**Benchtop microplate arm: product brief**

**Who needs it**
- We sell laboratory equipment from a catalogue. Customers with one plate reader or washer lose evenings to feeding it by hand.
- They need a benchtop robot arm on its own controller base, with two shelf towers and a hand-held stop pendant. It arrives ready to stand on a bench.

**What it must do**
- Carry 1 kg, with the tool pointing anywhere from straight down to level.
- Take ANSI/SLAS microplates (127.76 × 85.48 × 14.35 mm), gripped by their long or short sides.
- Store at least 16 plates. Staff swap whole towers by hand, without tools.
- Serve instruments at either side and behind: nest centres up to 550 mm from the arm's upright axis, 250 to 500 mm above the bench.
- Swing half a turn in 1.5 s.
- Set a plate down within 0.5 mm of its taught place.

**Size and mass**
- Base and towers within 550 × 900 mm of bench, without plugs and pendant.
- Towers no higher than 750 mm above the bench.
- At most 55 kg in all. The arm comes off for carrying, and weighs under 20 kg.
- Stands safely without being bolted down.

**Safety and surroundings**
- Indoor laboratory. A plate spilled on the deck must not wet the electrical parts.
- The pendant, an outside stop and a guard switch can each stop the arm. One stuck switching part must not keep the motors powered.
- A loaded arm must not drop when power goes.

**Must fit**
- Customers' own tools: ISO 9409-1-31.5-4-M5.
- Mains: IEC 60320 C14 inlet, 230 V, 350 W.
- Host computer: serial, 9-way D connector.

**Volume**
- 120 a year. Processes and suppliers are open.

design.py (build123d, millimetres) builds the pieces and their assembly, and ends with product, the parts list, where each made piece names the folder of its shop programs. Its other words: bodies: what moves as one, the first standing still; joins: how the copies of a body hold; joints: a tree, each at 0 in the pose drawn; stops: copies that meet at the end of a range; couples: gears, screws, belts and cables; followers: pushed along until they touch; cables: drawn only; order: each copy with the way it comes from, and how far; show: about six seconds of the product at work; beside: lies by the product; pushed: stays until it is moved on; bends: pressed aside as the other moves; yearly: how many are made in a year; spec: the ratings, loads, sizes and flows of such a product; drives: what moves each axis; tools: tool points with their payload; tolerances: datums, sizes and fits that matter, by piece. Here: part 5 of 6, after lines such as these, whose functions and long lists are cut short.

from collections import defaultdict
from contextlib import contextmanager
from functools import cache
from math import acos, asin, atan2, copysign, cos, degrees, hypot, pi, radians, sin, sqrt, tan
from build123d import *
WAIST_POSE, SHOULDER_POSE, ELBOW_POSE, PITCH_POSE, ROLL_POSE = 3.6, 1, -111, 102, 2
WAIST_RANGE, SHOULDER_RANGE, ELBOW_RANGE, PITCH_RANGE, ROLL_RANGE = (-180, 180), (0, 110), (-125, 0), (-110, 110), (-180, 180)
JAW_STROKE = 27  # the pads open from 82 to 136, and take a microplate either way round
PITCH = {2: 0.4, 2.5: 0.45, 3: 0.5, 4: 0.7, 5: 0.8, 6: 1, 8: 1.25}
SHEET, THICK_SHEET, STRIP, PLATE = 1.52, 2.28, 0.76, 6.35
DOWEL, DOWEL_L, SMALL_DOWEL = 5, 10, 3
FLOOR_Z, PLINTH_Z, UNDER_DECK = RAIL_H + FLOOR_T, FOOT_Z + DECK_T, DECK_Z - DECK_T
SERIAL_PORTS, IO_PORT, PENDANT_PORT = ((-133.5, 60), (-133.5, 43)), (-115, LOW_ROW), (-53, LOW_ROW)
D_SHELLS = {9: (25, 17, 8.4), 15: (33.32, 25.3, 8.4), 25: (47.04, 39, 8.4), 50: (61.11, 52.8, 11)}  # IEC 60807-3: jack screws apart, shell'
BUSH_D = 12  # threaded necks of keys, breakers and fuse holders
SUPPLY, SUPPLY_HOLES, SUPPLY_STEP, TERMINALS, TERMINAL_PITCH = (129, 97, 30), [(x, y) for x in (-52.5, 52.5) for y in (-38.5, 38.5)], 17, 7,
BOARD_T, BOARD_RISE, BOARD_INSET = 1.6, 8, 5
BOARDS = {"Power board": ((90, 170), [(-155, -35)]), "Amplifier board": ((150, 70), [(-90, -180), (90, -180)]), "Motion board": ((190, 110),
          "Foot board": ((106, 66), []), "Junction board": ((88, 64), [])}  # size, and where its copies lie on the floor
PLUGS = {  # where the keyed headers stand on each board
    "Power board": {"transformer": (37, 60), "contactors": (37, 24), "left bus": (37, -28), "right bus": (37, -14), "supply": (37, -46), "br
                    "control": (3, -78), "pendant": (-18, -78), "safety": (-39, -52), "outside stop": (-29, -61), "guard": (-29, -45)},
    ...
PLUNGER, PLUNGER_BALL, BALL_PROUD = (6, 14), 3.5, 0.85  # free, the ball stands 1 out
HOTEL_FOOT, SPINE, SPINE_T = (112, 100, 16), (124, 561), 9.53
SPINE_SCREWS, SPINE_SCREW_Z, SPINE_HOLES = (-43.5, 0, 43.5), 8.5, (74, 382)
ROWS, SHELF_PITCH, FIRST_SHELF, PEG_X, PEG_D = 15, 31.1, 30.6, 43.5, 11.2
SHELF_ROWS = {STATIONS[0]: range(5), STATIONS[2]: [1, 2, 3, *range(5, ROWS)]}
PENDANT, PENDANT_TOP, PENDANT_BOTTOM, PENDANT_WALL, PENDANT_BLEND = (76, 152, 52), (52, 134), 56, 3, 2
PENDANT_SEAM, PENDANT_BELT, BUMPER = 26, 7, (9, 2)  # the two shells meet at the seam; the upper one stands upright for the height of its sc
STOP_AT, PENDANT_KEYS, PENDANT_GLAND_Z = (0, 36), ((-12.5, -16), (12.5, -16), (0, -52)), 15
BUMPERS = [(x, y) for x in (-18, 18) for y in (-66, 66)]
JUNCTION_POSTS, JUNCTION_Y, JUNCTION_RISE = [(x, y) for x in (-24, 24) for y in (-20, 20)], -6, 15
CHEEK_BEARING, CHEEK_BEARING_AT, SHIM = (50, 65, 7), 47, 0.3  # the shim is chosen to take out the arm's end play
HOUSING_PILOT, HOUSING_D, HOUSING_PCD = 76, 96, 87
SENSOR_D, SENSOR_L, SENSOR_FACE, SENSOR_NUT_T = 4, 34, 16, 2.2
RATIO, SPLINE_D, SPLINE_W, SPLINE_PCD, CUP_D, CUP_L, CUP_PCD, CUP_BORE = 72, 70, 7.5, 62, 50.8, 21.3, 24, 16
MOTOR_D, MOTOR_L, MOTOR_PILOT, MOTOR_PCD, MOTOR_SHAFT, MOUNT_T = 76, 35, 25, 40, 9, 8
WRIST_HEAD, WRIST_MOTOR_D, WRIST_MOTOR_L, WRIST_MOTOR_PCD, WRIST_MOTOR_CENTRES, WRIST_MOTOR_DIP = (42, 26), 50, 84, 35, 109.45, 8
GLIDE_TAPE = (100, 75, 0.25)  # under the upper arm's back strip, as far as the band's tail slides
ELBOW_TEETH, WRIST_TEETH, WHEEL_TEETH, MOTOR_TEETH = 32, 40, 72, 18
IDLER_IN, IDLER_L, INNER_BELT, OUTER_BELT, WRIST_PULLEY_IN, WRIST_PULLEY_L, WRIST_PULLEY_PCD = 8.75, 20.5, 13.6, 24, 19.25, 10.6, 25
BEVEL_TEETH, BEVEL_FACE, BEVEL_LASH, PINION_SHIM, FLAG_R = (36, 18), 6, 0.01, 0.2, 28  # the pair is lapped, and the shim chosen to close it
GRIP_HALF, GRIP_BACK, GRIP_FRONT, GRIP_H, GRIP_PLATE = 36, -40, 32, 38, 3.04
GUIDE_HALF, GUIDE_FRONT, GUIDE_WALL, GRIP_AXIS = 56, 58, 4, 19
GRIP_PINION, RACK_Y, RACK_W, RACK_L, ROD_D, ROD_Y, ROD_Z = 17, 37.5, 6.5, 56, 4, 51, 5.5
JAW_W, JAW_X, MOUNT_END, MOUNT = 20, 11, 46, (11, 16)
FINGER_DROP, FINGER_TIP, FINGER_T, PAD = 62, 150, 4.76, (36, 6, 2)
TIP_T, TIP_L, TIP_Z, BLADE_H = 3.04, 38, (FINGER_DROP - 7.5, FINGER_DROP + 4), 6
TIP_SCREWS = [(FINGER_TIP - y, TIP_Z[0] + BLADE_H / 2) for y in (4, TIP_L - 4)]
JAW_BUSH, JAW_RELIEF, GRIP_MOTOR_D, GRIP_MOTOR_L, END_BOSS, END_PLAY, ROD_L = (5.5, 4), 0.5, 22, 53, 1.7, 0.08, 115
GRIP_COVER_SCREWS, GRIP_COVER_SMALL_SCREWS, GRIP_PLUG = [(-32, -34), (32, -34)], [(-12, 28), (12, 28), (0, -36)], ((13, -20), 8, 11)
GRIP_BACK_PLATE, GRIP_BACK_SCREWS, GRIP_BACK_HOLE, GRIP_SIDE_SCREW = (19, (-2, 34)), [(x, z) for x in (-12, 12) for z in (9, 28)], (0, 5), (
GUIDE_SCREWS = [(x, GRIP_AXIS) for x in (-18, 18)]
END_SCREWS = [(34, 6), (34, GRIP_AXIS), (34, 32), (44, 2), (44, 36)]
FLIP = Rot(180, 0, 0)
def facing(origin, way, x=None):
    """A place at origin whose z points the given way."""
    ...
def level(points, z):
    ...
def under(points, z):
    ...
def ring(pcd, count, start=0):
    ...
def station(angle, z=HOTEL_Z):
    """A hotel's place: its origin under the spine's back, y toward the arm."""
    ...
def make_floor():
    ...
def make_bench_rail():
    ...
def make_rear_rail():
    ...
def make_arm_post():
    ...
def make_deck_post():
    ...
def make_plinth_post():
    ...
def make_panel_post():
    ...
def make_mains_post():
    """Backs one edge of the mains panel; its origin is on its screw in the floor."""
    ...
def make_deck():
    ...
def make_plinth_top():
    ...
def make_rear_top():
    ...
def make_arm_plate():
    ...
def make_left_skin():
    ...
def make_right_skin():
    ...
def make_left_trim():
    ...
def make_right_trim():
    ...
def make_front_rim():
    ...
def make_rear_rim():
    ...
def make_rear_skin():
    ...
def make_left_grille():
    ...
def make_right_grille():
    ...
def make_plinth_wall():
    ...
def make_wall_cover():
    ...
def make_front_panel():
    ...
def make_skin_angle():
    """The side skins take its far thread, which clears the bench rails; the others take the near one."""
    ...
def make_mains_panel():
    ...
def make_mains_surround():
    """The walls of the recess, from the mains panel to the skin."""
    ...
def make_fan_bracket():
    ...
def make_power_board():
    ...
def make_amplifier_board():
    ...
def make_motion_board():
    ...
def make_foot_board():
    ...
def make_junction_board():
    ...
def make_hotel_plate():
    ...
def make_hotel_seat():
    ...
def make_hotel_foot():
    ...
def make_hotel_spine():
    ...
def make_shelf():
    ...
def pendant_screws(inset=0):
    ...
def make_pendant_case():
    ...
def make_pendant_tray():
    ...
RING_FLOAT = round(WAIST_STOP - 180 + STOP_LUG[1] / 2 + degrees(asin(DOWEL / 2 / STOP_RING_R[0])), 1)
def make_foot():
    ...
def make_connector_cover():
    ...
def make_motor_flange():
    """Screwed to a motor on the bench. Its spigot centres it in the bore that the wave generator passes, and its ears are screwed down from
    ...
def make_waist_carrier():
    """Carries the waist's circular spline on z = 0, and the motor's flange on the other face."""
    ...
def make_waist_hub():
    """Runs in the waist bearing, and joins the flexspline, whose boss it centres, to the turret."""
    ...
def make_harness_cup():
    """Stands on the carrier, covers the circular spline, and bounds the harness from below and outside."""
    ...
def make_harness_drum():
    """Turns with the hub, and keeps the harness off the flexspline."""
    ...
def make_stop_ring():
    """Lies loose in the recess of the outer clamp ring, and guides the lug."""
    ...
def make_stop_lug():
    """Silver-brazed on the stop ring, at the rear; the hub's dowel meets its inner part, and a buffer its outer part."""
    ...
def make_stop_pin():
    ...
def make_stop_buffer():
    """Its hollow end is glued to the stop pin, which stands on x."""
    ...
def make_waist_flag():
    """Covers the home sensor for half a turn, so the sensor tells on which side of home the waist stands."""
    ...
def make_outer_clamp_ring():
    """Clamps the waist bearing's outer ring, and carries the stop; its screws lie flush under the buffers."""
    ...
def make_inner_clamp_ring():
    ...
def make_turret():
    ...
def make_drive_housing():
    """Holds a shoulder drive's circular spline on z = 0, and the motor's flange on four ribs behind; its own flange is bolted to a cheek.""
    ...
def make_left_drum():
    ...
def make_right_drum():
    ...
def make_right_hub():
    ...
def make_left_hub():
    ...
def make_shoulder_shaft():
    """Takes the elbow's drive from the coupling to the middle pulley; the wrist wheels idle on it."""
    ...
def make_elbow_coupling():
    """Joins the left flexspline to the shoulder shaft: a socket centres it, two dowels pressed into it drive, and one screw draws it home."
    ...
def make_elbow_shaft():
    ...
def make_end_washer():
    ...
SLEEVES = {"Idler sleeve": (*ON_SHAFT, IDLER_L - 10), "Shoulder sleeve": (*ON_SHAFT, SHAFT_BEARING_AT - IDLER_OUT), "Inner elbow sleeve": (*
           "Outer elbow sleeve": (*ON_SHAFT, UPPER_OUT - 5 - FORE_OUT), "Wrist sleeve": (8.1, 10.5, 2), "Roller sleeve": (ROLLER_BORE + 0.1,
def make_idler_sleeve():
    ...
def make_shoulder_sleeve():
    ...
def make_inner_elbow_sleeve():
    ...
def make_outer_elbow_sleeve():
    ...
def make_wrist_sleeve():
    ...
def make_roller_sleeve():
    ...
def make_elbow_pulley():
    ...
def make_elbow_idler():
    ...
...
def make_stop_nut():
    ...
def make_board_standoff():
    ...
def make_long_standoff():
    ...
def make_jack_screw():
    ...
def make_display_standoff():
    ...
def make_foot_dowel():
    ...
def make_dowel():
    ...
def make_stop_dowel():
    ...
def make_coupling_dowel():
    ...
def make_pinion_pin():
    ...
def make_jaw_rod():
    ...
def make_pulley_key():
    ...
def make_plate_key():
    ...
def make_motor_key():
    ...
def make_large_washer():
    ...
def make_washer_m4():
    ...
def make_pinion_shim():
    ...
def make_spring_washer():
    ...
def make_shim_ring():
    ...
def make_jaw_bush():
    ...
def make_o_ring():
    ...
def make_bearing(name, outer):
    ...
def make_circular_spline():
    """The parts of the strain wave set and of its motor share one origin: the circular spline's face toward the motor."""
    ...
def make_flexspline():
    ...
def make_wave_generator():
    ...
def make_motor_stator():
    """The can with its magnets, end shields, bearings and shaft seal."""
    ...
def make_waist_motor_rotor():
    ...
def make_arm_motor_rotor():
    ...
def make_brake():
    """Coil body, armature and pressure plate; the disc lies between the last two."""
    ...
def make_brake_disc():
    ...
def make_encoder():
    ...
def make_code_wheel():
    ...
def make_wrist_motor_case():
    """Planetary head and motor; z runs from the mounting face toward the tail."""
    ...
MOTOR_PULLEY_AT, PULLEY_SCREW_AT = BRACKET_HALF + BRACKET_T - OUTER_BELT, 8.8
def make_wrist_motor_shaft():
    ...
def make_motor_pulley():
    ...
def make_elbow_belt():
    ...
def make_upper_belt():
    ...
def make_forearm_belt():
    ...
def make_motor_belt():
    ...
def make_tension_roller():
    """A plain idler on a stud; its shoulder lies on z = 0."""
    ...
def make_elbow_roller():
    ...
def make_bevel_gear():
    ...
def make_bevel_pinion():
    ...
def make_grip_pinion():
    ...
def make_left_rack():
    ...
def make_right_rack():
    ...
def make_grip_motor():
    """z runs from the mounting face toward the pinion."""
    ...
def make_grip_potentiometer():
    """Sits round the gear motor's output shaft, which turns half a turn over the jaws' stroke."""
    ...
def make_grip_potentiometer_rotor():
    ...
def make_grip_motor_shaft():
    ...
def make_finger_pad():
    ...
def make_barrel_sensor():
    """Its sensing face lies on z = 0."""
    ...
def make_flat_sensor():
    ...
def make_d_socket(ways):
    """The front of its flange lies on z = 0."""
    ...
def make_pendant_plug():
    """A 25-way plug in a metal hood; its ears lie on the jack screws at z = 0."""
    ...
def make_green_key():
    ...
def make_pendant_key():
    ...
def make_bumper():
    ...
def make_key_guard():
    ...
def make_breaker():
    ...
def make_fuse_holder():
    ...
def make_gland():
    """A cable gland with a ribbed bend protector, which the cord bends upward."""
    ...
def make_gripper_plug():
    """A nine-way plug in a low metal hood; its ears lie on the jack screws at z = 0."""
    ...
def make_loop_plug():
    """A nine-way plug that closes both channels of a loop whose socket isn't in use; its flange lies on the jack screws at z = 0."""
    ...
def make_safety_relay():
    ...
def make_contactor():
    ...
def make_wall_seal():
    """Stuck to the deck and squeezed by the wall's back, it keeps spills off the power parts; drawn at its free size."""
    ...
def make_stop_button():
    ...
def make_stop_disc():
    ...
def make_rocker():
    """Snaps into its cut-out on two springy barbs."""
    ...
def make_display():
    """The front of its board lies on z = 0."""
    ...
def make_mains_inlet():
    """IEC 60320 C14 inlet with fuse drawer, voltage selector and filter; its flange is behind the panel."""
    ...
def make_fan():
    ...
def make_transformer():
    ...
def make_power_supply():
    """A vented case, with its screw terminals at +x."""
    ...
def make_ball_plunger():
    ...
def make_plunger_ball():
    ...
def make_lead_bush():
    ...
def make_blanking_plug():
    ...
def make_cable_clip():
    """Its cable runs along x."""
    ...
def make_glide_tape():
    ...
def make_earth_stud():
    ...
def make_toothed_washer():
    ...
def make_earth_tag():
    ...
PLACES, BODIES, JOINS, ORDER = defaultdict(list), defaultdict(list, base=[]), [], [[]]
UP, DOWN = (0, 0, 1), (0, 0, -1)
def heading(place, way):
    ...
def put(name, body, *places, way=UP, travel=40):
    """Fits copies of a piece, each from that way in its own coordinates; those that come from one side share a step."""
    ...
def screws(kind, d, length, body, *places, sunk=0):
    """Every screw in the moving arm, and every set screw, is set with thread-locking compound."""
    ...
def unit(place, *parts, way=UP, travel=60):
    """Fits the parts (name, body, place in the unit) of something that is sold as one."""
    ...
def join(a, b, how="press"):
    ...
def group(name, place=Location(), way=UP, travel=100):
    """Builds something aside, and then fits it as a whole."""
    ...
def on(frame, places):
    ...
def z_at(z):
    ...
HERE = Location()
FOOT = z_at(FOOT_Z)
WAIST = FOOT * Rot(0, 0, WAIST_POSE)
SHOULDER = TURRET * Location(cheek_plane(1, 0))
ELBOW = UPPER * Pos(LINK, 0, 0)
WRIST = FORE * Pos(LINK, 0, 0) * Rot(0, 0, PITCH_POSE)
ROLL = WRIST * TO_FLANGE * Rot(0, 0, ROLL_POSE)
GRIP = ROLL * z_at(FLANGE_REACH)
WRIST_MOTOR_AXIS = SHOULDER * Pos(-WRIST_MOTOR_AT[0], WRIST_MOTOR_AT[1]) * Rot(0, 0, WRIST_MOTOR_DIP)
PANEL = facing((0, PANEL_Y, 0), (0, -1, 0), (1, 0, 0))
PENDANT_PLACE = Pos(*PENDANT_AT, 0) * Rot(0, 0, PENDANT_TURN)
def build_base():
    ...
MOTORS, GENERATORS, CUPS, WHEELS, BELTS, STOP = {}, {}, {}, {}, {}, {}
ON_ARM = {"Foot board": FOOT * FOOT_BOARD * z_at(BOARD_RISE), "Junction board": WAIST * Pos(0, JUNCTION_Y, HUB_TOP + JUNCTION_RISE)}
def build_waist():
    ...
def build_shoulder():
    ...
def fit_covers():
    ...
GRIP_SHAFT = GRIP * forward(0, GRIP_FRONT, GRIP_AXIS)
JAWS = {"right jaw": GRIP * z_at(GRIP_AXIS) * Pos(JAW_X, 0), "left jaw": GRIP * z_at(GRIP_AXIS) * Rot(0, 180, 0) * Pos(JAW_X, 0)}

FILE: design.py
def build_gripper():
    with group("gripper body", GRIP, travel=20):
        housing = put("Gripper body", "flange", GRIP)
        join(put("Dowel", "flange", GRIP * Pos(*FLANGE_DOWEL, -DOWEL_L / 2), way=DOWN, travel=12), housing)
        join(put("Lead bush", "flange", GRIP * facing((GRIP_HALF, *GRIP_LEAD_AT), (1, 0, 0))), housing)
    screws("Cap", 5, 12, "flange", *on(GRIP, level(FLANGE_SCREWS, 5)))
    guide, shaft = put("Jaw guide", "flange", GRIP, travel=50), Rot(0, 0, -90)
    screws("Countersunk", 4, 12, "flange", *[GRIP * forward(x, GRIP_FRONT + GUIDE_WALL, z) for x, z in GUIDE_SCREWS], sunk=25)
    MOTORS["grip"] = unit(GRIP_SHAFT, ("Grip motor", "flange", HERE), ("Grip motor shaft", "grip pinion", shaft), way=DOWN, travel=90)
    screws("Countersunk", 2, 8, "flange", *on(GRIP_SHAFT, level([(-8.5, 0), (8.5, 0)], GUIDE_WALL)), sunk=25)
    case, _ = unit(GRIP_SHAFT, ("Grip potentiometer", "flange", HERE), ("Grip potentiometer rotor", "grip pinion", shaft), travel=30)
    join(case, guide, "glue")
    WHEELS["grip pinion"] = put("Grip pinion", "grip pinion", GRIP_SHAFT * z_at(RACK_Y - GRIP_FRONT) * shaft)
    join(WHEELS["grip pinion"], MOTORS["grip"][1], "glue")  # the flat drives it, and retaining compound keeps it on
    for body, place in JAWS.items():
        WHEELS[body] = put(body.replace("jaw", "rack").capitalize(), body, place, way=(0, 1, 0))
    for body, place in JAWS.items():
        with group(body, place, (0, 1, 0), 40):
            jaw = put("Jaw", body, place)
            for bush in put("Jaw bush", body, *[place * facing((end * (JAW_W / 2 - JAW_BUSH[1]), ROD_Y, z), (end, 0, 0)) for end in (-1, 1) for z in (-ROD_Z, ROD_Z)], travel=6):
                join(bush, jaw)
        screws("Cap", 2, 20, body, *[place * forward(x, JAW_FRONT, RACK_SCREW_Z) for x in (-5, 5)])
    for side in (-1, 1):
        end = GRIP * facing((side * GUIDE_HALF, 0, GRIP_AXIS), (side, 0, 0), (0, 1, 0))
        if side > 0:
            put("Jaw rod", "flange", *[end * Pos(ROD_Y, z, -GUIDE_HALF - ROD_L / 2) for z in (-ROD_Z, ROD_Z)], travel=125)
        put("Guide end", "flange", end)
        screws("Cap", 2, 8, "flange", *on(end, level([(y, z - GRIP_AXIS) for y, z in END_SCREWS], GRIP_PLATE)))
    for (body, place), side in zip(JAWS.items(), (1, -1)):
        mount = place * Pos(0, JAW_FRONT)
        put("Finger mount", body, mount, way=(0, 1, 0))
        screws("Cap", 3, 14, body, *[mount * forward(x, MOUNT[0] - 5, 0) for x in (-5, 5)], sunk=8)
        put(body.replace("jaw", "finger").capitalize(), body, GRIP * facing((side * MOUNT_END, 0, 0), (1, 0, 0), (0, 1, 0)), way=(0, 0, side))
        screws("Countersunk", 3, 12, body, *[mount * facing((MOUNT_END - JAW_X + FINGER_T, MOUNT[0] / 2, z), (1, 0, 0)) for z in (-4, 4)])
        tip = put("Finger tip", body, GRIP * facing((side * MOUNT_END - TIP_T * (side > 0), 0, 0), (1, 0, 0), (0, 1, 0)), way=(0, 0, -side), travel=10)
        screws("Countersunk", 2, 8, body, *[GRIP * facing((side * (MOUNT_END + FINGER_T), y, z), (side, 0, 0)) for y, z in TIP_SCREWS])
        join(put("Finger pad", body, GRIP * facing((side * (MOUNT_END - TIP_T), FINGER_TIP - 1 - PAD[0] / 2, FINGER_DROP), (-side, 0, 0), (0, 1, 0)), travel=10), tip, "glue")
    cover = put("Gripper cover", "flange", GRIP * z_at(GRIP_BODY_H))
    join(put("Blanking plug", "flange", GRIP * Pos(*GRIP_PLUG[0], GRIP_H), travel=8), cover)
    screws("Button", 2.5, 8, "flange", *on(GRIP, level(GRIP_COVER_SMALL_SCREWS, GRIP_H)))
    screws("Button", 2.5, 6, "flange", GRIP * facing((-GRIP_HALF, *GRIP_SIDE_SCREW), (-1, 0, 0)))
    screws("Countersunk", 3, 8, "flange", *on(GRIP, level(GRIP_COVER_SCREWS, GRIP_H)))
    put("Gripper back", "flange", GRIP * backward(0, GRIP_BACK, 0))
    screws("Countersunk", 4, 12, "flange", *[GRIP * backward(x, GRIP_BACK - PLATE, z) for x, z in GRIP_BACK_SCREWS])


def build_hotels():
    for k, (angle, rows) in enumerate(SHELF_ROWS.items(), 1):
        place = station(angle)
        back = place * backward(0, 0, 0)
        with group(f"hotel {k}", travel=20):
            foot = put("Hotel foot", "base", place)
            spine = put("Hotel spine", "base", back)
            screws("Cap", 4, 16, "base", *on(back, level([(x, SPINE_SCREW_Z) for x in SPINE_SCREWS], -4)))
            for copy in put("Shelf", "base", *[place * Pos(0, SPINE_T, FIRST_SHELF + row * SHELF_PITCH) for row in rows], way=(0, 1, 0), travel=20):
                join(copy, spine, "stake")
        join(foot, "Hotel plate-1", "rests")


PLUG = PANEL * Pos(*PENDANT_PORT, 4.8)
GLAND = PENDANT_PLACE * forward(0, PENDANT[1] / 2, PENDANT_GLAND_Z)


def build_pendant():
    top = PENDANT_PLACE * z_at(PENDANT[2])
    with group("pendant"):
        put("Pendant case", "base", PENDANT_PLACE)
        put("Stop disc", "base", top * Pos(*STOP_AT))
        put("Stop button", "base", top * Pos(*STOP_AT, 1), travel=50)
        put("Stop nut", "base", top * Pos(*STOP_AT, -PENDANT_WALL) * FLIP, travel=50)
        put("Key guard", "base", top * Pos(*PENDANT_KEYS[2]))
        put("Pendant key", "base", *[top * Pos(*point, point == PENDANT_KEYS[2]) for point in PENDANT_KEYS])
        put("Panel nut", "base", *on(top, under(PENDANT_KEYS, -PENDANT_WALL)), travel=30)
        with group("pendant tray", way=DOWN):
            tray = put("Pendant tray", "base", PENDANT_PLACE)
            put("Gland", "base", GLAND, travel=12)
            put("Gland nut", "base", GLAND * z_at(-PENDANT_WALL) * FLIP, travel=8)
            for bumper in put("Bumper", "base", *on(PENDANT_PLACE, under(BUMPERS, BUMPER[1])), travel=10):
                join(bumper, tray, "glue")
        put("Tapping screw", "base", *on(PENDANT_PLACE, pendant_screws()), travel=12)
    put("Pendant plug", "base", PLUG)
    screws("Cap", 3, 8, "base", *on(PLUG, level([(side * D_SHELLS[25][0] / 2, 0) for side in (-1, 1)], 5)))


build_base()
build_waist()
build_shoulder()
fit_covers()
build_hotels()
build_pendant()
ORDER[0][0] = {"put": ORDER[0][0]["put"]}


def copies(name, piece):
    return [place * piece for place in PLACES[name]]


if __name__ == "__main__":
    assembly = Compound(children=[
        *copies("Floor", make_floor()),  # Floor
        *copies("Bench rail", make_bench_rail()),  # Bench rail
        *copies("Rear rail", make_rear_rail()),  # Rear rail
        *copies("Arm post", make_arm_post()),  # Arm post
        *copies("Deck post", make_deck_post()),  # Deck post
        *copies("Transformer", make_transformer()),  # Transformer
        *copies("Lock nut M6", make_lock_nut_m6()),  # Lock nut M6
        *copies("Power supply", make_power_supply()),  # Power supply
        *copies("Large washer", make_large_washer()),  # Large washer
        *copies("Spring washer", make_spring_washer()),  # Spring washer
        *copies("Toothed washer", make_toothed_washer()),  # Toothed washer
        *copies("Earth tag", make_earth_tag()),  # Earth tag
        *copies("Safety relay", make_safety_relay()),  # Safety relay
        *copies("Contactor", make_contactor()),  # Contactor
        *copies("Board standoff", make_board_standoff()),  # Board standoff
        *copies("Power board", make_power_board()),  # Power board
        *copies("Amplifier board", make_amplifier_board()),  # Amplifier board
        *copies("Motion board", make_motion_board()),  # Motion board
        *copies("Fan bracket", make_fan_bracket()),  # Fan bracket
        *copies("Fan", make_fan()),  # Fan
        *copies("Lock nut M4", make_lock_nut_m4()),  # Lock nut M4
        *copies("Mains post", make_mains_post()),  # Mains post
        *copies("Mains panel", make_mains_panel()),  # Mains panel
        *copies("Earth stud", make_earth_stud()),  # Earth stud
        *copies("Nut M4", make_nut_m4()),  # Nut M4
        *copies("Mains surround", make_mains_surround()),  # Mains surround
        *copies("Socket 9 way", make_d_socket(9)),  # Socket 9 way
        *copies("Jack screw", make_jack_screw()),  # Jack screw
        *copies("Socket 15 way", make_d_socket(15)),  # Socket 15 way
        *copies("Mains inlet", make_mains_inlet()),  # Mains inlet
        *copies("Panel post", make_panel_post()),  # Panel post
        *copies("Front panel", make_front_panel()),  # Front panel
        *copies("Display standoff", make_display_standoff()),  # Display standoff
        *copies("Display", make_display()),  # Display
        *copies("Socket 50 way", make_d_socket(50)),  # Socket 50 way
        *copies("Socket 25 way", make_d_socket(25)),  # Socket 25 way
        *copies("Green key", make_green_key()),  # Green key
        *copies("Panel nut", make_panel_nut()),  # Panel nut
        *copies("Breaker", make_breaker()),  # Breaker
        *copies("Fuse holder", make_fuse_holder()),  # Fuse holder
        *copies("Rocker", make_rocker()),  # Rocker
        *copies("Deck", make_deck()),  # Deck
        *copies("Plinth post", make_plinth_post()),  # Plinth post
        *copies("Arm plate", make_arm_plate()),  # Arm plate
        *copies("Foot dowel", make_foot_dowel()),  # Foot dowel
        *copies("Plinth wall", make_plinth_wall()),  # Plinth wall
        *copies("Clinch nut", make_clinch_nut()),  # Clinch nut
        *copies("Wall seal", make_wall_seal()),  # Wall seal
        *copies("Plinth top", make_plinth_top()),  # Plinth top
        *copies("Rear top", make_rear_top()),  # Rear top
        *copies("Wall cover", make_wall_cover()),  # Wall cover
        *copies("Left grille", make_left_grille()),  # Left grille
        *copies("Right grille", make_right_grille()),  # Right grille
        *copies("Left skin", make_left_skin()),  # Left skin
        *copies("Skin angle", make_skin_angle()),  # Skin angle
        *copies("Right skin", make_right_skin()),  # Right skin
        *copies("Rear skin", make_rear_skin()),  # Rear skin
        *copies("Left trim", make_left_trim()),  # Left trim
        *copies("Right trim", make_right_trim()),  # Right trim
        *copies("Rear rim", make_rear_rim()),  # Rear rim
        *copies("Front rim", make_front_rim()),  # Front rim
        *copies("Loop plug", make_loop_plug()),  # Loop plug
        *copies("Hotel plate", make_hotel_plate()),  # Hotel plate
        *copies("Hotel seat", make_hotel_seat()),  # Hotel seat
        *copies("Ball plunger", make_ball_plunger()),  # Ball plunger
        *copies("Plunger ball", make_plunger_ball()),  # Plunger ball
        *copies("Foot", make_foot()),  # Foot
        *copies("Waist hub", make_waist_hub()),  # Waist hub
        *copies("Harness drum", make_harness_drum()),  # Harness drum
        *copies("Waist bearing outer ring", make_bearing("Waist", outer=True)),  # Waist bearing outer ring
        *copies("Waist bearing inner ring", make_bearing("Waist", outer=False)),  # Waist bearing inner ring
        *copies("Inner clamp ring", make_inner_clamp_ring()),  # Inner clamp ring
        *copies("Waist flag", make_waist_flag()),  # Waist flag
        *copies("Flexspline", make_flexspline()),  # Flexspline
        *copies("Outer clamp ring", make_outer_clamp_ring()),  # Outer clamp ring
        *copies("Dowel", make_dowel()),  # Dowel
        *copies("Stop ring", make_stop_ring()),  # Stop ring
        *copies("Stop lug", make_stop_lug()),  # Stop lug
        *copies("Stop pin", make_stop_pin()),  # Stop pin
        *copies("Stop buffer", make_stop_buffer()),  # Stop buffer
        *copies("Stop dowel", make_stop_dowel()),  # Stop dowel
        *copies("Waist carrier", make_waist_carrier()),  # Waist carrier
        *copies("Waist motor stator", make_motor_stator()),  # Waist motor stator
        *copies("Waist motor rotor", make_waist_motor_rotor()),  # Waist motor rotor
        *copies("Waist motor encoder", make_encoder()),  # Waist motor encoder
        *copies("Waist motor code wheel", make_code_wheel()),  # Waist motor code wheel
        *copies("Circular spline", make_circular_spline()),  # Circular spline
        *copies("Motor key", make_motor_key()),  # Motor key
        *copies("Wave generator", make_wave_generator()),  # Wave generator
        *copies("Harness cup", make_harness_cup()),  # Harness cup
        *copies("Long tapping screw", make_tapping_screw(13)),  # Long tapping screw
        *copies("Home sensor", make_barrel_sensor()),  # Home sensor
        *copies("Sensor nut", make_sensor_nut()),  # Sensor nut
        *copies("Foot board", make_foot_board()),  # Foot board
        *copies("Connector cover", make_connector_cover()),  # Connector cover
        *copies("Turret", make_turret()),  # Turret
        *copies("Long standoff", make_long_standoff()),  # Long standoff
        *copies("Junction board", make_junction_board()),  # Junction board
        *copies("Upper plate", make_upper_plate()),  # Upper plate
        *copies("Short roller post", make_short_roller_post()),  # Short roller post
        *copies("Tension roller", make_tension_roller()),  # Tension roller
        *copies("Wrist home sensor", make_flat_sensor()),  # Wrist home sensor
        *copies("6803 bearing outer ring", make_bearing("6803", outer=True)),  # 6803 bearing outer ring
        *copies("6803 bearing inner ring", make_bearing("6803", outer=False)),  # 6803 bearing inner ring
        *copies("Upper spacer", make_upper_spacer()),  # Upper spacer
        *copies("Roller axle", make_roller_axle()),  # Roller axle
        *copies("Shoulder shaft", make_shoulder_shaft()),  # Shoulder shaft
        *copies("Elbow shaft", make_elbow_shaft()),  # Elbow shaft
        *copies("Shoulder sleeve", make_shoulder_sleeve()),  # Shoulder sleeve
        *copies("Outer elbow sleeve", make_outer_elbow_sleeve()),  # Outer elbow sleeve
        *copies("Plate key", make_plate_key()),  # Plate key
        *copies("Forearm plate", make_forearm_plate()),  # Forearm plate
        *copies("Thin nut M5", make_thin_nut_m5()),  # Thin nut M5
        *copies("688 bearing outer ring", make_bearing("688", outer=True)),  # 688 bearing outer ring
        *copies("688 bearing inner ring", make_bearing("688", outer=False)),  # 688 bearing inner ring
        *copies("Forearm spacer", make_forearm_spacer()),  # Forearm spacer
        *copies("Inner elbow sleeve", make_inner_elbow_sleeve()),  # Inner elbow sleeve
        *copies("Wrist block", make_wrist_block()),  # Wrist block
        *copies("Tool flange", make_tool_flange()),  # Tool flange
        *copies("Pinion shim", make_pinion_shim()),  # Pinion shim
        *copies("Bevel pinion", make_bevel_pinion()),  # Bevel pinion
        *copies("Pinion pin", make_pinion_pin()),  # Pinion pin
        *copies("Pitch shaft", make_pitch_shaft()),  # Pitch shaft
        *copies("Wrist pulley", make_wrist_pulley()),  # Wrist pulley
        *copies("Bevel gear", make_bevel_gear()),  # Bevel gear
        *copies("Wrist sleeve", make_wrist_sleeve()),  # Wrist sleeve
        *copies("Elbow idler", make_elbow_idler()),  # Elbow idler
        *copies("Idler sleeve", make_idler_sleeve()),  # Idler sleeve
        *copies("Shoulder wheel", make_shoulder_wheel()),  # Shoulder wheel
        *copies("Belt flange", make_belt_flange()),  # Belt flange
        *copies("Forearm belt", make_forearm_belt()),  # Forearm belt
        *copies("Motor belt", make_motor_belt()),  # Motor belt
        *copies("Upper belt", make_upper_belt()),  # Upper belt
        *copies("Pulley key", make_pulley_key()),  # Pulley key
        *copies("Elbow pulley", make_elbow_pulley()),  # Elbow pulley
        *copies("Elbow roller", make_elbow_roller()),  # Elbow roller
        *copies("Elbow belt", make_elbow_belt()),  # Elbow belt
        *copies("Roller sleeve", make_roller_sleeve()),  # Roller sleeve
        *copies("Cable clip", make_cable_clip()),  # Cable clip
        *copies("Lead guard", make_lead_guard()),  # Lead guard
        *copies("End washer", make_end_washer()),  # End washer
        *copies("Forearm band", make_forearm_band()),  # Forearm band
        *copies("Crook cover", make_crook_cover()),  # Crook cover
        *copies("Forearm under strip", make_forearm_under_strip()),  # Forearm under strip
        *copies("Upper front strip", make_upper_front_strip()),  # Upper front strip
        *copies("Gripper body", make_gripper_body()),  # Gripper body
        *copies("Lead bush", make_lead_bush()),  # Lead bush
        *copies("Jaw guide", make_jaw_guide()),  # Jaw guide
        *copies("Grip motor", make_grip_motor()),  # Grip motor
        *copies("Grip motor shaft", make_grip_motor_shaft()),  # Grip motor shaft
        *copies("Grip potentiometer", make_grip_potentiometer()),  # Grip potentiometer
        *copies("Grip potentiometer rotor", make_grip_potentiometer_rotor()),  # Grip potentiometer rotor
        *copies("Grip pinion", make_grip_pinion()),  # Grip pinion
        *copies("Right rack", make_right_rack()),  # Right rack
        *copies("Left rack", make_left_rack()),  # Left rack
        *copies("Jaw", make_jaw()),  # Jaw
        *copies("Jaw bush", make_jaw_bush()),  # Jaw bush
        *copies("Guide end", make_guide_end()),  # Guide end
        *copies("Jaw rod", make_jaw_rod()),  # Jaw rod
        *copies("Finger mount", make_finger_mount()),  # Finger mount
        *copies("Right finger", make_right_finger()),  # Right finger
        *copies("Finger tip", make_finger_tip()),  # Finger tip
        *copies("Finger pad", make_finger_pad()),  # Finger pad
        *copies("Left finger", make_left_finger()),  # Left finger
        *copies("Gripper cover", make_gripper_cover()),  # Gripper cover
        *copies("Blanking plug", make_blanking_plug()),  # Blanking plug
        *copies("Gripper back", make_gripper_back()),  # Gripper back
        *copies("Cheek bearing outer ring", make_bearing("Cheek", outer=True)),  # Cheek bearing outer ring
        *copies("Cheek bearing inner ring", make_bearing("Cheek", outer=False)),  # Cheek bearing inner ring
        *copies("Left hub", make_left_hub()),  # Left hub
        *copies("Shim ring", make_shim_ring()),  # Shim ring
        *copies("Right hub", make_right_hub()),  # Right hub
        *copies("Coupling dowel", make_coupling_dowel()),  # Coupling dowel
        *copies("Elbow coupling", make_elbow_coupling()),  # Elbow coupling
        *copies("O-ring", make_o_ring()),  # O-ring
        *copies("Drive housing", make_drive_housing()),  # Drive housing
        *copies("Motor flange", make_motor_flange()),  # Motor flange
        *copies("Arm motor stator", make_motor_stator()),  # Arm motor stator
        *copies("Arm motor rotor", make_arm_motor_rotor()),  # Arm motor rotor
        *copies("Arm motor encoder", make_encoder()),  # Arm motor encoder
        *copies("Arm motor code wheel", make_code_wheel()),  # Arm motor code wheel
        *copies("Arm motor brake", make_brake()),  # Arm motor brake
        *copies("Arm motor brake disc", make_brake_disc()),  # Arm motor brake disc
        *copies("Elbow motor stator", make_motor_stator()),  # Elbow motor stator
        *copies("Elbow motor rotor", make_arm_motor_rotor()),  # Elbow motor rotor
        *copies("Elbow motor encoder", make_encoder()),  # Elbow motor encoder
        *copies("Elbow motor code wheel", make_code_wheel()),  # Elbow motor code wheel
        *copies("Elbow motor brake", make_brake()),  # Elbow motor brake
        *copies("Elbow motor brake disc", make_brake_disc()),  # Elbow motor brake disc
        *copies("Left drum", make_left_drum()),  # Left drum
        *copies("Right drum", make_right_drum()),  # Right drum

        *copies("Motor bracket", make_motor_bracket()),  # Motor bracket
        *copies("Motor plate", make_motor_plate()),  # Motor plate
        *copies("Wrist motor case", make_wrist_motor_case()),  # Wrist motor case
        *copies("Wrist motor shaft", make_wrist_motor_shaft()),  # Wrist motor shaft
        *copies("Wrist motor brake", make_brake()),  # Wrist motor brake
        *copies("Wrist motor encoder", make_encoder()),  # Wrist motor encoder
        *copies("Motor pulley", make_motor_pulley()),  # Motor pulley
        *copies("Set screw", make_set_screw()),  # Set screw
        *copies("Washer M4", make_washer_m4()),  # Washer M4
        *copies("Upper back strip", make_upper_back_strip()),  # Upper back strip
        *copies("Glide tape", make_glide_tape()),  # Glide tape
        *copies("Stop bar", make_stop_bar()),  # Stop bar
        *copies("Left upper cover", make_left_upper_cover()),  # Left upper cover
        *copies("Right upper cover", make_right_upper_cover()),  # Right upper cover
        *copies("Left forearm cover", make_left_forearm_cover()),  # Left forearm cover
        *copies("Right forearm cover", make_right_forearm_cover()),  # Right forearm cover
        *copies("Gripper plug", make_gripper_plug()),  # Gripper plug
        *copies("Left cowl", make_left_cowl()),  # Left cowl
        *copies("Tapping screw", make_tapping_screw(9.5)),  # Tapping screw
        *copies("Right cowl", make_right_cowl()),  # Right cowl
        *copies("Hotel foot", make_hotel_foot()),  # Hotel foot
        *copies("Hotel spine", make_hotel_spine()),  # Hotel spine
        *copies("Shelf", make_shelf()),  # Shelf
        *copies("Pendant case", make_pendant_case()),  # Pendant case
        *copies("Stop disc", make_stop_disc()),  # Stop disc
        *copies("Stop button", make_stop_button()),  # Stop button
        *copies("Stop nut", make_stop_nut()),  # Stop nut
        *copies("Key guard", make_key_guard()),  # Key guard
        *copies("Pendant key", make_pendant_key()),  # Pendant key
        *copies("Pendant tray", make_pendant_tray()),  # Pendant tray
        *copies("Gland", make_gland()),  # Gland
        *copies("Gland nut", make_gland_nut()),  # Gland nut
        *copies("Bumper", make_bumper()),  # Bumper
        *copies("Pendant plug", make_pendant_plug()),  # Pendant plug
        *copies("Button screw M2.5x6", make_screw("Button", 2.5, 6)),  # Button screw M2.5x6
        *copies("Button screw M2.5x8", make_screw("Button", 2.5, 8)),  # Button screw M2.5x8
        *copies("Button screw M3x4", make_screw("Button", 3, 4)),  # Button screw M3x4
        *copies("Button screw M3x6", make_screw("Button", 3, 6)),  # Button screw M3x6
        *copies("Button screw M3x8", make_screw("Button", 3, 8)),  # Button screw M3x8
        *copies("Button screw M3x10", make_screw("Button", 3, 10)),  # Button screw M3x10
        *copies("Button screw M4x6", make_screw("Button", 4, 6)),  # Button screw M4x6
        *copies("Button screw M4x8", make_screw("Button", 4, 8)),  # Button screw M4x8
        *copies("Button screw M4x10", make_screw("Button", 4, 10)),  # Button screw M4x10
        *copies("Button screw M4x14", make_screw("Button", 4, 14)),  # Button screw M4x14
        *copies("Button screw M4x20", make_screw("Button", 4, 20)),  # Button screw M4x20
        *copies("Button screw M4x25", make_screw("Button", 4, 25)),  # Button screw M4x25
        *copies("Button screw M5x8", make_screw("Button", 5, 8)),  # Button screw M5x8
        *copies("Button screw M5x14", make_screw("Button", 5, 14)),  # Button screw M5x14
        *copies("Cap screw M2x8", make_screw("Cap", 2, 8)),  # Cap screw M2x8
        *copies("Cap screw M2x20", make_screw("Cap", 2, 20)),  # Cap screw M2x20
        *copies("Cap screw M3x5", make_screw("Cap", 3, 5)),  # Cap screw M3x5
        *copies("Cap screw M3x6", make_screw("Cap", 3, 6)),  # Cap screw M3x6
        *copies("Cap screw M3x8", make_screw("Cap", 3, 8)),  # Cap screw M3x8
        *copies("Cap screw M3x10", make_screw("Cap", 3, 10)),  # Cap screw M3x10
        *copies("Cap screw M3x12", make_screw("Cap", 3, 12)),  # Cap screw M3x12
        *copies("Cap screw M3x14", make_screw("Cap", 3, 14)),  # Cap screw M3x14
        *copies("Cap screw M4x10", make_screw("Cap", 4, 10)),  # Cap screw M4x10
        *copies("Cap screw M4x12", make_screw("Cap", 4, 12)),  # Cap screw M4x12
        *copies("Cap screw M4x14", make_screw("Cap", 4, 14)),  # Cap screw M4x14
        *copies("Cap screw M4x16", make_screw("Cap", 4, 16)),  # Cap screw M4x16
        *copies("Cap screw M5x12", make_screw("Cap", 5, 12)),  # Cap screw M5x12
        *copies("Cap screw M5x14", make_screw("Cap", 5, 14)),  # Cap screw M5x14
        *copies("Cap screw M5x16", make_screw("Cap", 5, 16)),  # Cap screw M5x16
        *copies("Cap screw M5x20", make_screw("Cap", 5, 20)),  # Cap screw M5x20
        *copies("Cap screw M6x20", make_screw("Cap", 6, 20)),  # Cap screw M6x20
        *copies("Cap screw M6x45", make_screw("Cap", 6, 45)),  # Cap screw M6x45
        *copies("Cap screw M8x20", make_screw("Cap", 8, 20)),  # Cap screw M8x20
        *copies("Cap screw M8x40", make_screw("Cap", 8, 40)),  # Cap screw M8x40
        *copies("Countersunk screw M2x8", make_screw("Countersunk", 2, 8)),  # Countersunk screw M2x8
        *copies("Countersunk screw M3x8", make_screw("Countersunk", 3, 8)),  # Countersunk screw M3x8
        *copies("Countersunk screw M3x12", make_screw("Countersunk", 3, 12)),  # Countersunk screw M3x12
        *copies("Countersunk screw M3x16", make_screw("Countersunk", 3, 16)),  # Countersunk screw M3x16
        *copies("Countersunk screw M4x10", make_screw("Countersunk", 4, 10)),  # Countersunk screw M4x10
        *copies("Countersunk screw M4x12", make_screw("Countersunk", 4, 12)),  # Countersunk screw M4x12
        *copies("Countersunk screw M4x14", make_screw("Countersunk", 4, 14)),  # Countersunk screw M4x14
        *copies("Countersunk screw M4x20", make_screw("Countersunk", 4, 20)),  # Countersunk screw M4x20
        *copies("Countersunk screw M5x16", make_screw("Countersunk", 5, 16)),  # Countersunk screw M5x16
        *copies("Countersunk screw M5x20", make_screw("Countersunk", 5, 20)),  # Countersunk screw M5x20
        *copies("Countersunk screw M8x30", make_screw("Countersunk", 8, 30)),  # Countersunk screw M8x30
    ])


# ================================================================ the product
PLATE_ALLOY, SHEET_ALLOY, CAST_ALLOY, SHAFT_STEEL = "aluminium 6061-T6", "aluminium 5052-H32", "aluminium A356", "stainless steel 303"
BLACK, SILVER, CREAM = "#1b1b1e paint", "#c4c6c8 paint", "#e4dfcc paint"
MADE = {
    (PLATE_ALLOY, "aluminium"): ["Floor", "Arm post", "Deck post", "Panel post", "Mains post", "Arm plate", "Plinth post", "Hotel seat", "Waist carrier", "Drive housing", "Motor flange",
                                 "Elbow pulley", "Elbow idler", "Shoulder wheel", "Wrist pulley", "Upper plate", "Forearm plate", "Upper spacer", "Forearm spacer", "Short roller post",
                                 "Jaw", "Finger mount"],
    (PLATE_ALLOY, "black anodised"): ["Bench rail", "Rear rail", "Deck", "Plinth top", "Rear top", "Hotel plate", "Hotel foot", "Hotel spine", "Stop bar", "Wrist block", "Gripper body", "Gripper cover", "Gripper back",
                           "Jaw guide", "Guide end"],
    (SHEET_ALLOY, SILVER): ["Left skin", "Right skin", "Rear skin", "Left grille", "Right grille", "Mains panel"],
    (SHEET_ALLOY, BLACK): ["Left trim", "Right trim", "Front rim", "Rear rim", "Plinth wall", "Wall cover", "Front panel"],
    (SHEET_ALLOY, "#38383b paint"): ["Upper back strip", "Upper front strip", "Crook cover", "Forearm under strip"],
    (SHEET_ALLOY, "aluminium"): ["Fan bracket", "Motor bracket", "Motor plate", "Skin angle"],
    (CAST_ALLOY, "#2b2b2e paint"): ["Foot", "Turret"],
    ("mild steel S235", "blackened steel"): ["Waist hub", "Outer clamp ring", "Inner clamp ring", "Stop ring", "Stop lug", "Waist flag", "Left hub", "Right hub"],
    ("alloy steel 42CrMo4", "blackened steel"): ["Stop pin"],
    ("rubber NBR", "black rubber"): ["Stop buffer"],
    (SHAFT_STEEL, "stainless steel"): ["Shoulder shaft", "Elbow coupling", "Elbow shaft", "Roller axle", "Pitch shaft", "Tool flange", "End washer", *SLEEVES],
    ("stainless steel 304", "stainless steel"): ["Left finger", "Right finger", "Finger tip", "Belt flange"],
    ("spring steel", "blackened steel"): ["Forearm band"],
    ("ABS", CREAM): ["Left drum", "Right drum", "Left upper cover", "Right upper cover", "Left forearm cover", "Right forearm cover"],
    ("ABS", "#2b2b2e paint"): ["Left cowl", "Right cowl", "Connector cover", "Pendant case", "Pendant tray"],
    ("ABS", "#ece6d4 plastic"): ["Shelf"],
    ("ABS", "black plastic"): ["Lead guard", "Harness cup", "Harness drum"],
    ("ABS", SILVER): ["Mains surround"],
    ("FR4", "green"): list(BOARDS),
}
pieces = {name: {"folder": name.lower().replace(" ", "_"), "material": material, "finish": finish} for (material, finish), names in MADE.items() for name in names}
for name in ("Shelf", "Elbow idler", "Shoulder wheel"):
    pieces[name]["set"] = True
pieces["Forearm band"]["flexible"] = True


def xyz(place):
    return [round(v, 4) for v in place.position]


def threads(d, depth, *places, male=False, pitch=None):
    """Threads that run from each place down its z."""
    return [{"male": male, "d": d, "pitch": pitch or PITCH[d], "from": xyz(place), "to": xyz(place * z_at(-depth))} for place in places]


def buy(name, what, material=None, finish=None, grams=None, *tapped_holes):
    pieces[name] = {key: value for key, value in (("bought", what), ("material", material), ("finish", finish), ("grams", grams), ("threads", sum(tapped_holes, []))) if value}


for name in PLACES:
    if name.split()[0] in HEADS and name.split()[1] == "screw":
        buy(name, f"{HEADS[name.split()[0]][0]} {name.split()[2]}")
for name, what in (("Tapping screw", "TAPPING 2.9x9.5"), ("Long tapping screw", "TAPPING 2.9x13"), ("Set screw", "ISO4026 M3x4"), ("Thin nut M5", "ISO4035 M5"), ("Nut M4", "ISO4032 M4"), ("Earth stud", "STUD M4x10"), ("Display standoff", "STANDOFF M3x10"),
                   ("Lock nut M4", "ISO10511 M4"), ("Lock nut M6", "ISO7040 M6"), ("Clinch nut", "CLINCH M4"), ("Washer M4", "ISO7089 M4"),
                   ("Foot dowel", "ISO2338 6x16"), ("Dowel", "ISO2338 5x10"), ("Pinion pin", "ISO2338 3x14"), ("O-ring", f"ORING {HOUSING_PILOT}x1.5")):
    buy(name, what)
for side, share in (("outer", 0.55), ("inner", 0.45)):
    buy(f"6803 bearing {side} ring", "BEARING 6803")
    buy(f"688 bearing {side} ring", "BEARING 688")
    buy(f"Cheek bearing {side} ring", "sealed ball bearing 6810, 50 x 65 x 7, 6.1 kN", "steel", "steel", round(52 * share))
    buy(f"Waist bearing {side} ring", "slim crossed roller bearing 110 x 126 x 8, 10 kN", "steel", "steel", round(150 * share))

REDUCER = f"strain wave reducer, cup component set 20, {RATIO} to 1, 34 N m"
buy("Circular spline", REDUCER, "steel", "steel", 130)
buy("Flexspline", REDUCER, "steel", "steel", 56)
buy("Wave generator", REDUCER, "steel", "steel", 84)
ENCODER_KIND = "1000-line encoder with RS-422 line driver"
for kind, brake in (("Waist", 0), ("Arm", 0.45), ("Elbow", 0.14)):
    what = f"DC servo motor 35 V 2 A 70 W with {ENCODER_KIND}" + f" and spring-applied 24 V brake of {brake} N m" * bool(brake)
    buy(f"{kind} motor stator", what, "steel", "black paint", 520, threads(4, 7, *under(ring(MOTOR_PCD, 4, 45), MOUNT_T)))
    buy(f"{kind} motor rotor", what, "steel", "copper", 290, threads(3, 9, Pos(0, 0, 0.2 - SPLINE_W) * FLIP))
    buy(f"{kind} motor encoder", what, "PC", "black plastic", 15)
    buy(f"{kind} motor code wheel", what, "stainless steel", "steel", 3)
    if brake:
        buy(f"{kind} motor brake", what, "steel", "zinc steel", 130)
        buy(f"{kind} motor brake disc", what, "steel", "dark grey paint", 15)
WRIST_MOTOR = f"DC servo gear motor 35 V 2 A 45 W with 8 to 1 planetary gearbox, spring-applied 24 V brake of 0.28 N m and {ENCODER_KIND}"
buy("Wrist motor case", WRIST_MOTOR, "steel", "black paint", 700, threads(3, 7, *under(ring(WRIST_MOTOR_PCD, 4, 45), 0)))
buy("Wrist motor shaft", WRIST_MOTOR, "steel", "steel", 8)
buy("Wrist motor brake", WRIST_MOTOR, "steel", "zinc steel", 145)
buy("Wrist motor encoder", WRIST_MOTOR, "PC", "black plastic", 15)
GRIP_MOTOR = "DC gear motor 24 V 4 W with 231 to 1 planetary gearbox"
buy("Grip motor", GRIP_MOTOR, "steel", "steel", 100, threads(2, 5, Pos(-8.5, 0), Pos(8.5, 0)))
buy("Grip motor shaft", GRIP_MOTOR, "steel", "steel", 2)
for name in ("Grip potentiometer", "Grip potentiometer rotor"):
    buy(name, "rotary potentiometer 10 k, 333 degrees, for a 4 mm D-shaft that passes through it, 11 x 12 x 2.1", "PC", "black plastic")

buy("Stop dowel", "hardened and ground dowel pin 5 x 10, ISO 8734", "hardened shaft steel", "steel")
buy("Coupling dowel", "hardened and ground dowel pin 3 x 10, ISO 8734", "hardened shaft steel", "steel")
buy("Motor key", "parallel key DIN 6885 B 3 x 3 x 7", "steel", "steel")
buy("Pulley key", "parallel key DIN 6885 B 5 x 5 x 14", "steel", "steel")
buy("Plate key", "parallel key DIN 6885 B 5 x 5 x 6", "steel", "steel")
buy("Large washer", "large washer 3.2 x 12 x 1", "steel", "zinc steel")
buy("Spring washer", "spring lock washer M3, DIN 127 B, 3.1 x 6.2 x 0.8", "spring steel", "zinc steel")
buy("Shim ring", f"shim ring 50 x 62 x {SHIM}, steel, DIN 988", "steel", "steel")
buy("Pinion shim", f"shim ring 8 x 10.5 x {PINION_SHIM}, steel", "steel", "steel")
buy("Jaw bush", "wrapped composite bush 4 x 5.5 x 4", "steel", "tin", 0.3)
buy("Jaw rod", "hardened and ground shaft 4 x 115", "steel", "steel")
buy("Motor pulley", f"timing pulley HTD 3M, {MOTOR_TEETH} teeth, bore 6", "aluminium", "aluminium", None, threads(3, 4, forward(0, 7, PULLEY_SCREW_AT)))
buy("Elbow belt", "endless high-torque timing belt HTD 680-5M, 12 wide, aramid-filled chloroprene with glass cords, for 780 N", "rubber", "black rubber")
for name, what in (("Upper belt", "633-3M, 9 wide"), ("Forearm belt", "633-3M, 9 wide"), ("Motor belt", "360-3M, 9 wide")):
    buy(name, f"endless timing belt HTD {what}, polyurethane with steel cords", "rubber", "black rubber")
buy("Tension roller", "plain belt idler 30 x 11 on a sealed ball bearing, with stud M5 x 9", "aluminium", "aluminium", 28, threads(5, 9, z_at(9), male=True))
buy("Elbow roller", "plain belt idler 50 x 14 on sealed ball bearings, bore 10", "aluminium", "aluminium", 70)
buy("Bevel gear", f"bevel gear, module 1, {BEVEL_TEETH[0]} teeth, finished bore, lapped with its pinion", "steel", "steel", None, threads(3, 7, *level(ring(WRIST_PULLEY_PCD, 3), WRIST_PULLEY_IN)))
buy("Bevel pinion", f"bevel pinion, module 1, {BEVEL_TEETH[1]} teeth, bore 8, lapped with its gear to {2 * BEVEL_LASH} of backlash", "steel", "steel")
buy("Grip pinion", f"spur gear, module 1, {GRIP_PINION} teeth, D-bore 4", "brass", "brass")
for name in ("Left rack", "Right rack"):
    buy(name, f"gear rack, module 1, {RACK_L} long", "brass", "brass", None, threads(2, RACK_W, *[forward(x, JAW_BACK, RACK_SCREW_Z) for x in (-5, 5)]))
buy("Finger pad", "self-adhesive rubber pad 36 x 6 x 2", "rubber NBR", "black rubber")
buy("Home sensor", "inductive proximity sensor M4 x 34, 24 V, NPN output", "stainless steel", "steel", 2, threads(SENSOR_D, SENSOR_L, z_at(SENSOR_L), male=True, pitch=0.5))
buy("Sensor nut", "lock nut M4 x 0.5, sold with the sensor", "stainless steel", "steel", None, threads(SENSOR_D, SENSOR_NUT_T, z_at(SENSOR_NUT_T), pitch=0.5))
buy("Wrist home sensor", "flat inductive proximity sensor 24 V, NPN output", "PBT-GF30", "black plastic", 4)
BALL_PLUNGER = f"spring ball plunger M{PLUNGER[0]} x {PLUNGER[1]}, ball {PLUNGER_BALL}, stroke 1, 11 to 18 N"
buy("Ball plunger", BALL_PLUNGER, "stainless steel", "steel", 2, threads(*PLUNGER, HERE, male=True))
buy("Plunger ball", BALL_PLUNGER, "stainless steel", "steel")

for ways in D_SHELLS:
    buy(f"Socket {ways} way", f"D-shell panel socket, {ways} way, with clinch nuts", "steel", "zinc steel", 5 + ways // 3, threads(3, 4, *level([(side * D_SHELLS[ways][0] / 2, 0) for side in (-1, 1)], 0)))
for name, what, high, stud in (("Jack screw", "D-shell jack screw M3 x 5", 4.8, 5), ("Board standoff", "hexagon standoff M3 x 8, male and female", BOARD_RISE, 4.5),
                               ("Long standoff", "hexagon standoff M3 x 15, male and female", JUNCTION_RISE, 6)):
    buy(name, what, "brass", "nickel", None, threads(3, stud, HERE, male=True), threads(3, high - 1, z_at(high)))
buy("Pendant plug", "D-shell plug, 25 way, in a metal hood", "zinc", "chrome", 45)
buy("Gripper plug", "D-shell plug, 9 way, in a low metal hood", "zinc", "chrome", 12)
buy("Loop plug", "D-shell plug, 9 way, with two wire links under a cap", "PC", "black plastic", 8)
buy("Safety relay", "two-channel emergency stop relay 24 V, force-guided contacts, monitored reset, 45 x 76 x 111", "PA6", "#d8c020 plastic", 210)
buy("Contactor", "four-pole contactor, two make and two break poles of 20 A at 60 V DC, with mirror break contact and 24 V 1.7 W coil with suppressor, 45 x 58 x 73", "PA6", "#8a8d90 plastic", 290)
for name, what, finish, grams in (("Green key", "lit panel push button 24 V, square", "#7ee61e plastic", 6), ("Pendant key", "panel push button 24 V, square", "#d2d6d2 plastic", 7),
                                  ("Breaker", "thermal circuit breaker 2 A 50 V DC, push to reset", "black plastic", 12), ("Fuse holder", "panel fuse holder 5 x 20, 250 V 6.3 A, with its fuse", "black plastic", 9)):
    buy(name, what, "PC", finish, grams, threads(BUSH_D, 10, HERE, male=True, pitch=1))
buy("Gland", "cable gland M12 x 1.5 with bend protector", "PA6", "black plastic", 9, threads(BUSH_D, 9, HERE, male=True, pitch=1.5))
buy("Gland nut", "lock nut M12 x 1.5, sold with the gland", "PA6", "black plastic", None, threads(BUSH_D, 5, z_at(5), pitch=1.5))
buy("Panel nut", "panel nut M12 x 1", "brass", "nickel", None, threads(BUSH_D, 3, z_at(3), pitch=1))
buy("Bumper", "self-adhesive rubber foot 9 x 2", "rubber NBR", "black rubber")
buy("Key guard", "guard frame for a square push button", "PC", "black plastic")
buy("Stop button", "emergency stop button 22 mm, twist to release, two break contacts", "PC", "#d8202c plastic", 45, threads(22, 14, HERE, male=True, pitch=1))
buy("Stop nut", "ring nut M22 x 1", "PA6", "black plastic", None, threads(22, 5, z_at(5), pitch=1))
buy("Stop disc", "emergency stop legend disc 52", "PC", "#f2d418 plastic")
buy("Rocker", "two-pole mains rocker switch 250 V 10 A, snap-in", "PA6", "black plastic", 12)
buy("Display", "LCD module 16 x 2 with green backlight, 5 V", "glass", "#8fe020 plastic", 35)
buy("Mains inlet", "IEC C14 inlet 250 V 6 A with fuses, voltage selector and filter", "PA6", "black plastic", 130, threads(3, 4, Pos(0, -34), Pos(0, 34)))
buy("Fan", "fan 60 x 15, 24 V 2 W, with blue lamps", "PC", "#2848f0 plastic", 35)
buy("Transformer", "toroidal transformer 100, 115 or 230 V to 25 V, 350 VA, potted centre, with thermal fuse", "copper", "#3a3a3a plastic", 3100)
buy("Power supply", "enclosed power supply 24 V 108 W, 4.5 A, 129 x 97 x 30, with terminal cover", "aluminium", "aluminium", 340, threads(3, 2, *under(SUPPLY_HOLES, 0)))
buy("Wall seal", "self-adhesive closed-cell EPDM foam strip 5 x 5, cut to length", "foam", "black rubber")
buy("Glide tape", f"self-adhesive polyamide glide tape {GLIDE_TAPE[1]} x {GLIDE_TAPE[2]}, cut to length", "PA6", "black plastic")
buy("Lead bush", "ribbed rubber strain relief bush for a 6.5 mm hole and a 3.6 mm cable", "rubber NBR", "black rubber")
buy("Blanking plug", "ribbed blanking plug for an 8 mm hole", "rubber NBR", "black rubber")
buy("Cable clip", "self-adhesive cable clip 12 x 12 for a 4 mm cable", "PA6", "white plastic")
buy("Toothed washer", "toothed lock washer DIN 6797 M4", "steel", "zinc steel")
buy("Earth tag", "ring terminal M4", "brass", "tin")


def hinge(name, on_body, moves, frame, limits=None, pose=0):
    joint = {"name": name, "type": "hinge", "on": on_body, "moves": moves, "at": xyz(frame), "axis": heading(frame, UP)}
    return joint | ({"range": [limit - pose for limit in limits]} if limits else {})


JAW_RATE = pi * GRIP_PINION / 360
joints = [hinge("waist", "base", "turret", WAIST, WAIST_RANGE, WAIST_POSE), hinge("shoulder", "turret", "upper arm", SHOULDER, SHOULDER_RANGE, SHOULDER_POSE),
          hinge("elbow", "upper arm", "forearm", ELBOW, ELBOW_RANGE, ELBOW_POSE), hinge("pitch", "forearm", "wrist", WRIST, PITCH_RANGE, PITCH_POSE),
          hinge("roll", "wrist", "flange", ROLL, ROLL_RANGE, ROLL_POSE), hinge("grip", "flange", "grip pinion", GRIP_SHAFT, (0, int(JAW_STROKE / JAW_RATE))),
          hinge("waist rotor", "base", "waist rotor", FOOT), hinge("shoulder rotor", "turret", "shoulder rotor", SHOULDER), hinge("elbow rotor", "turret", "elbow rotor", SHOULDER),
          hinge("elbow shaft", "upper arm", "elbow shaft", SHOULDER), hinge("roll wheel", "wrist", "roll wheel", WRIST), hinge("stop ring", "base", "stop ring", FOOT, (-RING_FLOAT, RING_FLOAT))]
joints += [{"name": body, "type": "slide", "on": "flange", "moves": body, "at": xyz(place), "axis": heading(place, (1, 0, 0)), "range": [0, JAW_STROKE]} for body, place in JAWS.items()]
couples = [{"follows": f"{joint} rotor", "drive": drive, "ratio": -RATIO, "between": [GENERATORS[joint], CUPS[joint]], "unit": True} for joint, drive in (("waist", "waist"), ("shoulder", "shoulder"), ("elbow", "elbow shaft"))]
couples += [{"follows": body, "drive": "grip", "ratio": JAW_RATE, "between": [WHEELS[body], WHEELS["grip pinion"]]} for body in JAWS]
couples += [{"follows": "elbow shaft", "drive": "elbow", "between": [WHEELS["elbow shaft"], WHEELS["forearm"]], "belt": BELTS["elbow"]},
            {"follows": "roll wheel", "drive": "roll", "ratio": BEVEL_TEETH[1] / BEVEL_TEETH[0], "between": [WHEELS["gear"], WHEELS["pinion"]]}]
for train, drive, wheel in (("pitch", "pitch", "wrist"), ("roll", "roll wheel", "roll wheel")):
    for body, on_body, frame, run in ((f"{train} idler", "forearm", ELBOW, "forearm"), (f"{train} wheel at the shoulder", "upper arm", SHOULDER, "upper"), (f"{train} motor", "turret", WRIST_MOTOR_AXIS, "motor")):
        joints.append(hinge(body, on_body, body, frame))
        couples.append({"follows": body, "drive": drive, "between": [WHEELS[body], WHEELS[wheel]], "belt": BELTS[f"{train} {run}"]})
        drive = wheel = body

# The main motors give 0.21 N m at their 2 A; their reducers bound the peak, and the controller holds the elbow to 13.5 N m.
# The elbow's brake holds 10 N m at the joint, 1.6 times its load. With the reducer's drag it slips at 13 to 20, before belt and keys (20 N m) or the hardened dowels (60) give, and the encoder counts the slip.
# The elbow's and the wrist's belts carry their loads past the shoulder, whose motor is left with 10 N m at full reach and payload.
# The wrist motors can hold 5.1 N m at the wrist's pulleys; the controller holds pitch to 6 at peak, for its belts, and roll to 2.5, for the bevels.
# The elbow's motor turns with the shoulder, the pitch motor with shoulder and elbow, the roll motor with all three; "with" names the nearest
drives = [{"joint": "waist", "rated": 11, "peak": 34, "speed": 210}, {"joint": "shoulder", "rated": 11, "peak": 34, "speed": 210, "brake": True},
          {"joint": "elbow", "rated": 11, "peak": 13.5, "speed": 210, "brake": True, "with": "shoulder"}, {"joint": "pitch", "rated": 5.1, "peak": 6, "speed": 340, "brake": True, "with": "elbow"},
          {"joint": "roll", "rated": 2.5, "peak": 2.5, "speed": 680, "brake": True, "with": "pitch"}, {"joint": "grip", "rated": 0.75, "peak": 0.9, "speed": 150}]
for drive in drives:
    drive["by"] = MOTORS[drive["joint"]]

# ---- Cables
cables = []


def spot(frame, *point):
    return (frame * Pos(*point)).position


def stop(body, point, way):
    return [body, [round(v, 2) for v in point], [round(v, 3) for v in way.normalized()]]


def run_of(d, *corners, body="base"):
    """The stops of a cable along straight runs with round bends. A body's name among the corners holds for those that follow."""
    points = []
    for corner in corners:
        if isinstance(corner, str):
            body = corner
        else:
            points.append((body, Vector(corner)))
    through = [stop(*points[0], points[1][1] - points[0][1])]
    for k in range(1, len(points) - 1):
        (_, a), (body, b), (_, c) = points[k - 1 : k + 2]
        bend = min(4 * d * tan(radians((b - a).get_angle(c - b)) / 2), (b - a).length * (0.48 if k > 1 else 0.9), (c - b).length * (0.48 if k < len(points) - 2 else 0.9))
        through += [stop(body, b - (b - a).normalized() * bend, b - a), stop(body, b + (c - b).normalized() * bend, c - b)]
    return through + [stop(*points[-1], points[-1][1] - points[-2][1])]


def lay(d, finish, *corners, body="base"):
    cables.append({"d": d, "finish": f"{finish} rubber", "through": run_of(d, *corners, body=body)})


def coil(d, across, start, middle, end, bodies):
    """A coiled cord: plain from start, wound round the curve through middle, and plain again to end; start and end are (point, way)."""
    axis = Edge.make_spline([Vector(p) for p in middle])
    count, side, wound = 4 * int(axis.length / (1.1 * d)), Vector(1, 1, 1), []
    for k in range(count + 1):
        along = axis % (k / count)
        side = (side - along * side.dot(along)).normalized()
        out = side.rotate(Axis((0, 0, 0), along), 90 * k)
        wound.append(stop(bodies[2 * k > count], axis @ (k / count) + out * across / 2, along.cross(out) * pi * across + along * 1.1 * d))
    cables.append({"d": d, "finish": "black rubber", "through": [stop(bodies[0], *start), *wound, stop(bodies[1], *end)]})


def header(board_name, plug, z=0, copy=0):
    """A header's mouth, or the point straight above it at height z from the bench."""
    (x, y), (u, v) = BOARDS[board_name][1][copy], PLUGS[board_name][plug]
    return Vector(x + u, y + v, z or FLOOR_Z + BOARD_RISE + BOARD_T + 4)


def from_header(board_name, plug, z, copy=0):
    return header(board_name, plug, 0, copy), header(board_name, plug, z, copy)


def from_arm_board(board_name, plug, run):
    """A header's mouth on one of the arm's boards, and the point so far in front of the board."""
    return [spot(ON_ARM[board_name], *PLUGS[board_name][plug], z) for z in (BOARD_T + 4, run)]


def to_panel(point, depth, run=30):
    return spot(PANEL, *point, -depth - run), spot(PANEL, *point, -depth)
